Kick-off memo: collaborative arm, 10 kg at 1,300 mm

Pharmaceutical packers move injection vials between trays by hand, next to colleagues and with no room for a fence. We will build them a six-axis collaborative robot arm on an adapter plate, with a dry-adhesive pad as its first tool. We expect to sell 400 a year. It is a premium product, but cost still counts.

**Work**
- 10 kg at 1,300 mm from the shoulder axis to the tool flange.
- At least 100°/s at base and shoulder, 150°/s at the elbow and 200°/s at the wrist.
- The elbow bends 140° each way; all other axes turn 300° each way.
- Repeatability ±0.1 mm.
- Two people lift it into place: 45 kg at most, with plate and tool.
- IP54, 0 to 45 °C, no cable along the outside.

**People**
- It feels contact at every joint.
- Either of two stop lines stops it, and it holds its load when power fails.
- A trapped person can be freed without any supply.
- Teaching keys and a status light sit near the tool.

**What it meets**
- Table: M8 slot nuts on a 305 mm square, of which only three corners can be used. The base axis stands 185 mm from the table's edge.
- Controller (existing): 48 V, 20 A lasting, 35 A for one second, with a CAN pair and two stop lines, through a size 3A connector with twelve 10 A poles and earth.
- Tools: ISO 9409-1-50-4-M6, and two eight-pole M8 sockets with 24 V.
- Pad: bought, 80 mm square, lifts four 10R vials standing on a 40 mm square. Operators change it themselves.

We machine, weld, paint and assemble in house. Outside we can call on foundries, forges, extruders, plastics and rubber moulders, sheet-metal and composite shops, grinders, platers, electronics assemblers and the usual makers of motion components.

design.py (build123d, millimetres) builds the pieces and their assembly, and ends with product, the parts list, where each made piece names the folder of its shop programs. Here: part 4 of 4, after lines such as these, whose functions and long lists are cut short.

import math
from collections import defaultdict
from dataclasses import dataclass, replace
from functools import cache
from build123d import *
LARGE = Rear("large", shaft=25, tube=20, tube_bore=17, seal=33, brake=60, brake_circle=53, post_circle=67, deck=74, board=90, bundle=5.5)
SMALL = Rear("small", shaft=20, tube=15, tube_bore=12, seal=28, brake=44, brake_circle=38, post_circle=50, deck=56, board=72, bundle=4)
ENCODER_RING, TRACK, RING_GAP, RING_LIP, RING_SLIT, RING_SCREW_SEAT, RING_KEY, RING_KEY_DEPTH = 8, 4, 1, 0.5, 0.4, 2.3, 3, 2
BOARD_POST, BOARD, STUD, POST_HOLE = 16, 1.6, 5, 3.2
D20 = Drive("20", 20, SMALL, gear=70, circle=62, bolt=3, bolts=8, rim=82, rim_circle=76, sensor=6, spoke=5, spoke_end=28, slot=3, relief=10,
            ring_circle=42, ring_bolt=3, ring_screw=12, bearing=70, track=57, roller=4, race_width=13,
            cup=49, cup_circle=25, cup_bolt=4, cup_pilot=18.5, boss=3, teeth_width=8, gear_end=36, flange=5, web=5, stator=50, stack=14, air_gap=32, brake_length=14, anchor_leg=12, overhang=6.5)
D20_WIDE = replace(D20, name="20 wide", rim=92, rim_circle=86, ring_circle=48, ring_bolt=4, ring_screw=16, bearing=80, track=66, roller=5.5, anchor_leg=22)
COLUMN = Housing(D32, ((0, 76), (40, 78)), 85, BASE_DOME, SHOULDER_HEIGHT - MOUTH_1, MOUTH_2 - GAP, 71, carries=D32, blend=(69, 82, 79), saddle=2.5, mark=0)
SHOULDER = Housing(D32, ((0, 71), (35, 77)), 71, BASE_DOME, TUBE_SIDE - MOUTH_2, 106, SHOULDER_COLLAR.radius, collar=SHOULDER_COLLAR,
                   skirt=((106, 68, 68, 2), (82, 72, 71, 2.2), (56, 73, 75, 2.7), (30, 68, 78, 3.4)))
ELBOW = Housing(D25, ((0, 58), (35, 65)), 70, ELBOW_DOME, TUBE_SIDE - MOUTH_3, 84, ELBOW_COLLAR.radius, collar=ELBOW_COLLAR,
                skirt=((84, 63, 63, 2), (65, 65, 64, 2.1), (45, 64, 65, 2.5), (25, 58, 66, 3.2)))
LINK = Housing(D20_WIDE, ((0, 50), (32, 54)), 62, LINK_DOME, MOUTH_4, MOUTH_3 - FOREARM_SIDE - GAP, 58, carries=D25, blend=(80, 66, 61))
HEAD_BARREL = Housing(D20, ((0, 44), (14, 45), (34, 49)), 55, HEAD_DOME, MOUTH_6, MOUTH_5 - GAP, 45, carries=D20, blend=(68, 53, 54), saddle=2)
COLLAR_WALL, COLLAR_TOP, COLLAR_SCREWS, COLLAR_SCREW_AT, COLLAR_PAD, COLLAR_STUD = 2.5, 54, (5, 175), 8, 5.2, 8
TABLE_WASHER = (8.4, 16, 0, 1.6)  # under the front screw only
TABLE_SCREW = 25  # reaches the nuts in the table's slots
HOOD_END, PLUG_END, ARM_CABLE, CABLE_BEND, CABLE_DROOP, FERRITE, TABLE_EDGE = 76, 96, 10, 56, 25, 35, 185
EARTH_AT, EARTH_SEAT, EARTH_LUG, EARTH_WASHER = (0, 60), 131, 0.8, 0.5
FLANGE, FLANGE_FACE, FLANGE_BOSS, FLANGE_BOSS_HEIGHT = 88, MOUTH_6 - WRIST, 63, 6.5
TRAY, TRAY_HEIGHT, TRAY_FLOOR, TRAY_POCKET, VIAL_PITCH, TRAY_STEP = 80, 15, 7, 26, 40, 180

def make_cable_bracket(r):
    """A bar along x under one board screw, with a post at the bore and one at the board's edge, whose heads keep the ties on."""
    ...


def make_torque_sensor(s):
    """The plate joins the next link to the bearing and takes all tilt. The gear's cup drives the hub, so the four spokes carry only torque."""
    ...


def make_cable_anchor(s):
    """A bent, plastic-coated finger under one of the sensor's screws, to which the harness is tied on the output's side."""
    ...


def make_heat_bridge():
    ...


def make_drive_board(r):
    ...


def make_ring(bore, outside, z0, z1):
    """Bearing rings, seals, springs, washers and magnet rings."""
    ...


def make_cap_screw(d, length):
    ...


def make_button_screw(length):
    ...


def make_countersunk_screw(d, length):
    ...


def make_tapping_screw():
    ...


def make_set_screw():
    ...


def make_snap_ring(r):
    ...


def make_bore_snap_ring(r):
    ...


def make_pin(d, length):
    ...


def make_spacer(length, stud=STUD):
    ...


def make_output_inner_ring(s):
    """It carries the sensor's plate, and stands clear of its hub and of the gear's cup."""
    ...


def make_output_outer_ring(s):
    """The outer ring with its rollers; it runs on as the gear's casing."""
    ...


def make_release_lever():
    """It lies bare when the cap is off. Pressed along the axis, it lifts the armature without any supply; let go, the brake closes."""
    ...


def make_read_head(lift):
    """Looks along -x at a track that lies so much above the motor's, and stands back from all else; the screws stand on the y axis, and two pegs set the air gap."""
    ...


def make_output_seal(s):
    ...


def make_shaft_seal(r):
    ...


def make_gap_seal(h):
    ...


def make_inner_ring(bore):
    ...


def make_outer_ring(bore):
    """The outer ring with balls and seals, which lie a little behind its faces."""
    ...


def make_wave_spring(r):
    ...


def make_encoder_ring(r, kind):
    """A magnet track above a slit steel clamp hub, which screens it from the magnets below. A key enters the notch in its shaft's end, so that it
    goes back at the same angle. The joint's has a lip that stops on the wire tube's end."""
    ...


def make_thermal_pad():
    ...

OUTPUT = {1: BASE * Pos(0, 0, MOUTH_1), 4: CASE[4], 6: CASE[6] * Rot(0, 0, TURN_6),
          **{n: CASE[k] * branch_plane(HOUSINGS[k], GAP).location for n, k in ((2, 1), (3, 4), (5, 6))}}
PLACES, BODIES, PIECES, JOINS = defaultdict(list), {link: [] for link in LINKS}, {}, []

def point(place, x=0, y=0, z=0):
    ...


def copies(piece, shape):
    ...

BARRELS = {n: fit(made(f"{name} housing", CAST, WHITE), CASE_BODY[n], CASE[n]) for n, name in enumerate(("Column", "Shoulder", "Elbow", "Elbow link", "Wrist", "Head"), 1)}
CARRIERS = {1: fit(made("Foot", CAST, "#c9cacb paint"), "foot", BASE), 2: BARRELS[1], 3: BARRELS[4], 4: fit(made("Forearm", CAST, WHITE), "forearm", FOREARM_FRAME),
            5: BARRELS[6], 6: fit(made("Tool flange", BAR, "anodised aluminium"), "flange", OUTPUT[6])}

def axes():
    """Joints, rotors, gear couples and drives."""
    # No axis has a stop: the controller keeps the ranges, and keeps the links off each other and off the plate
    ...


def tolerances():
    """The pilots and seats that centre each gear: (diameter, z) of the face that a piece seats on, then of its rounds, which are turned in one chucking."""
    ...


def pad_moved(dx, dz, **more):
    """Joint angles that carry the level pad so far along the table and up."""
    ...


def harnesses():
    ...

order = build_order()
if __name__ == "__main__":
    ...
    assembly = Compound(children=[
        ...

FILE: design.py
        *copies("Output bearing inner ring 20", make_output_inner_ring(D20)),  # Output bearing inner ring 20
        *copies("Torque sensor 20 wide", make_torque_sensor(D20_WIDE)),  # Torque sensor 20 wide
        *copies("Cable anchor 20 wide", make_cable_anchor(D20_WIDE)),  # Cable anchor 20 wide
        *copies("Output seal 20 wide", make_output_seal(D20_WIDE)),  # Output seal 20 wide
        *copies("Output bearing outer ring 20 wide", make_output_outer_ring(D20_WIDE)),  # Output bearing outer ring 20 wide
        *copies("Output bearing inner ring 20 wide", make_output_inner_ring(D20_WIDE)),  # Output bearing inner ring 20 wide
        *copies("Heat bridge", make_heat_bridge()),  # Heat bridge
        *copies("Thermal pad", make_thermal_pad()),  # Thermal pad
        *copies("Drive board elbow", make_drive_board(LARGE)),  # Drive board elbow
        *copies("Drive board large", make_drive_board(LARGE)),  # Drive board large
        *copies("Cable bracket large", make_cable_bracket(LARGE)),  # Cable bracket large
        *copies("Motor encoder ring large", make_encoder_ring(LARGE, "Motor")),  # Motor encoder ring large
        *copies("Joint encoder ring large", make_encoder_ring(LARGE, "Joint")),  # Joint encoder ring large
        *copies("Wave spring large", make_wave_spring(LARGE)),  # Wave spring large
        *copies("Snap ring large", make_snap_ring(LARGE)),  # Snap ring large
        *copies("Bore snap ring large", make_bore_snap_ring(LARGE)),  # Bore snap ring large
        *copies("Shaft seal large", make_shaft_seal(LARGE)),  # Shaft seal large
        *copies("Drive board head", make_drive_board(SMALL)),  # Drive board head
        *copies("Drive board small", make_drive_board(SMALL)),  # Drive board small
        *copies("Cable bracket small", make_cable_bracket(SMALL)),  # Cable bracket small
        *copies("Motor encoder ring small", make_encoder_ring(SMALL, "Motor")),  # Motor encoder ring small
        *copies("Joint encoder ring small", make_encoder_ring(SMALL, "Joint")),  # Joint encoder ring small
        *copies("Wave spring small", make_wave_spring(SMALL)),  # Wave spring small
        *copies("Snap ring small", make_snap_ring(SMALL)),  # Snap ring small
        *copies("Bore snap ring small", make_bore_snap_ring(SMALL)),  # Bore snap ring small
        *copies("Shaft seal small", make_shaft_seal(SMALL)),  # Shaft seal small
        *copies("Motor encoder head", make_read_head(0)),  # Motor encoder head
        *copies("Joint encoder head", make_read_head(ENCODER_RING + RING_GAP)),  # Joint encoder head
        *copies("Brake release lever", make_release_lever()),  # Brake release lever
        *copies("Bearing 6805 inner ring", make_inner_ring(25)),  # Bearing 6805 inner ring
        *copies("Bearing 6805 outer ring", make_outer_ring(25)),  # Bearing 6805 outer ring
        *copies("Bearing 6804 inner ring", make_inner_ring(20)),  # Bearing 6804 inner ring
        *copies("Bearing 6804 outer ring", make_outer_ring(20)),  # Bearing 6804 outer ring
        *copies("Bearing 6802 inner ring", make_inner_ring(15)),  # Bearing 6802 inner ring
        *copies("Bearing 6802 outer ring", make_outer_ring(15)),  # Bearing 6802 outer ring
        *copies("Gap seal 151", make_gap_seal(COLUMN)),  # Gap seal 151
        *copies("Gap seal 141", make_gap_seal(SHOULDER)),  # Gap seal 141
        *copies("Gap seal 115", make_gap_seal(ELBOW)),  # Gap seal 115
        *copies("Gap seal 99", make_gap_seal(LINK)),  # Gap seal 99
        *copies("Gap seal 87", make_gap_seal(HEAD_BARREL)),  # Gap seal 87
        *copies("Spacer M3x10", make_spacer(10, COLLAR_STUD)),  # Spacer M3x10
        *copies("Spacer M3x15", make_spacer(15, COLLAR_STUD)),  # Spacer M3x15
        *copies("Spacer M3x16", make_spacer(BOARD_POST)),  # Spacer M3x16
        *copies("Dowel pin 3x10", make_pin(3, 10)),  # Dowel pin 3x10
        *copies("Dowel pin 5x10", make_pin(5, 10)),  # Dowel pin 5x10
        *copies("Dowel pin 5x16", make_pin(5, 16)),  # Dowel pin 5x16
        *copies("Dowel pin 6x10", make_pin(6, 10)),  # Dowel pin 6x10
        *copies("Screw M2x6 with thread lock", make_cap_screw(2, 6)),  # Screw M2x6 with thread lock
        *copies("Screw M3x8 with thread lock", make_cap_screw(3, 8)),  # Screw M3x8 with thread lock
        *copies("Screw M3x12 with thread lock", make_cap_screw(3, 12)),  # Screw M3x12 with thread lock
        *copies("Screw M3x16 with thread lock", make_cap_screw(3, 16)),  # Screw M3x16 with thread lock
        *copies("Screw M3x20 with thread lock", make_cap_screw(3, 20)),  # Screw M3x20 with thread lock
        *copies("Screw M3x22 with thread lock", make_cap_screw(3, 22)),  # Screw M3x22 with thread lock
        *copies("Screw M3x25 with thread lock", make_cap_screw(3, 25)),  # Screw M3x25 with thread lock
        *copies("Screw M3x30 with thread lock", make_cap_screw(3, 30)),  # Screw M3x30 with thread lock
        *copies("Screw M3x35 with thread lock", make_cap_screw(3, 35)),  # Screw M3x35 with thread lock
        *copies("Screw M4x10 with thread lock", make_cap_screw(4, 10)),  # Screw M4x10 with thread lock
        *copies("Screw M4x16 with thread lock", make_cap_screw(4, 16)),  # Screw M4x16 with thread lock
        *copies("Screw M4x30 with thread lock", make_cap_screw(4, 30)),  # Screw M4x30 with thread lock
        *copies("Screw M4x45 with thread lock", make_cap_screw(4, 45)),  # Screw M4x45 with thread lock
        *copies("Screw M5x10 with thread lock", make_cap_screw(5, 10)),  # Screw M5x10 with thread lock
        *copies("Screw M5x16 with thread lock", make_cap_screw(5, 16)),  # Screw M5x16 with thread lock
        *copies("Screw M5x20 with thread lock", make_cap_screw(5, 20)),  # Screw M5x20 with thread lock
        *copies("Screw M5x35 with thread lock", make_cap_screw(5, 35)),  # Screw M5x35 with thread lock
        *copies("Screw M6x12 with thread lock", make_cap_screw(6, 12)),  # Screw M6x12 with thread lock
        *copies("Screw M6x20 with thread lock", make_cap_screw(6, 20)),  # Screw M6x20 with thread lock
        *copies("Screw M8x16 with thread lock", make_cap_screw(8, 16)),  # Screw M8x16 with thread lock
        *copies("Foot screw with thread lock", make_cap_screw(8, 20)),  # Foot screw with thread lock
        *copies("Table washer", make_ring(*TABLE_WASHER)),  # Table washer
        *copies("Earth screw", make_cap_screw(4, 8)),  # Earth screw
        *copies("Earth washer", make_ring(4.3, 8, -EARTH_WASHER, 0)),  # Earth washer
        *copies("Table screw", make_cap_screw(8, TABLE_SCREW)),  # Table screw
        *copies("Tray screw", make_countersunk_screw(4, 16)),  # Tray screw
        *copies("Set screw with nylon patch", make_set_screw()),  # Set screw with nylon patch
        *copies("Button screw M3x8 with thread lock", make_button_screw(8)),  # Button screw M3x8 with thread lock
        *copies("Collar screw with nylon patch", make_countersunk_screw(3, 10)),  # Collar screw with nylon patch
        *copies("Countersunk screw M4x12 with thread lock", make_countersunk_screw(4, 12)),  # Countersunk screw M4x12 with thread lock
        *copies("Countersunk screw M6x16 with thread lock", make_countersunk_screw(6, 16)),  # Countersunk screw M6x16 with thread lock
        *copies("Cap screw", make_tapping_screw()),  # Cap screw
    ])
    product = {
        "name": "Six-axis collaborative robot arm, 10 kg, 1300 mm",
        "yearly": 400,
        "pieces": PIECES,
        "bodies": BODIES,
        "joins": JOINS,
        **axes(),
        "tools": [{"on": "Tool flange-1", "at": point(OUTPUT[6], z=FLANGE_FACE), "payload_kg": 10}],
        "order": order,
        "tolerances": tolerances(),
        "harnesses": harnesses(),
        "show": [{"move": pad_moved(0, 120), "seconds": 0.8}, {"move": pad_moved(-TRAY_STEP, 120), "seconds": 0.7}, {"move": pad_moved(-TRAY_STEP, 0), "seconds": 0.7},
                 {"move": pad_moved(-TRAY_STEP, 300), "seconds": 0.8}, {"move": pad_moved(-TRAY_STEP, 450, J1=-35, J4=70, J5=50, J6=322), "seconds": 1.8},
                 {"move": pad_moved(0, 150, J6=-40), "seconds": 1.9}, {"move": pad_moved(0, 0), "seconds": 0.8}],
        "stands": False,
        "edge": [1, 0, TABLE_EDGE],
        "mounted": [name for name in BODIES["foot"] if name.startswith(("Adapter plate", "Table screw", "Vial tray", "Tray screw"))],
        "spec": {"grams": 37500, "volts": 48, "watts": 960, "ip": 54, "celsius": [0, 45], "mates": [["Tool flange-1", "PCD 50"]]},
    }
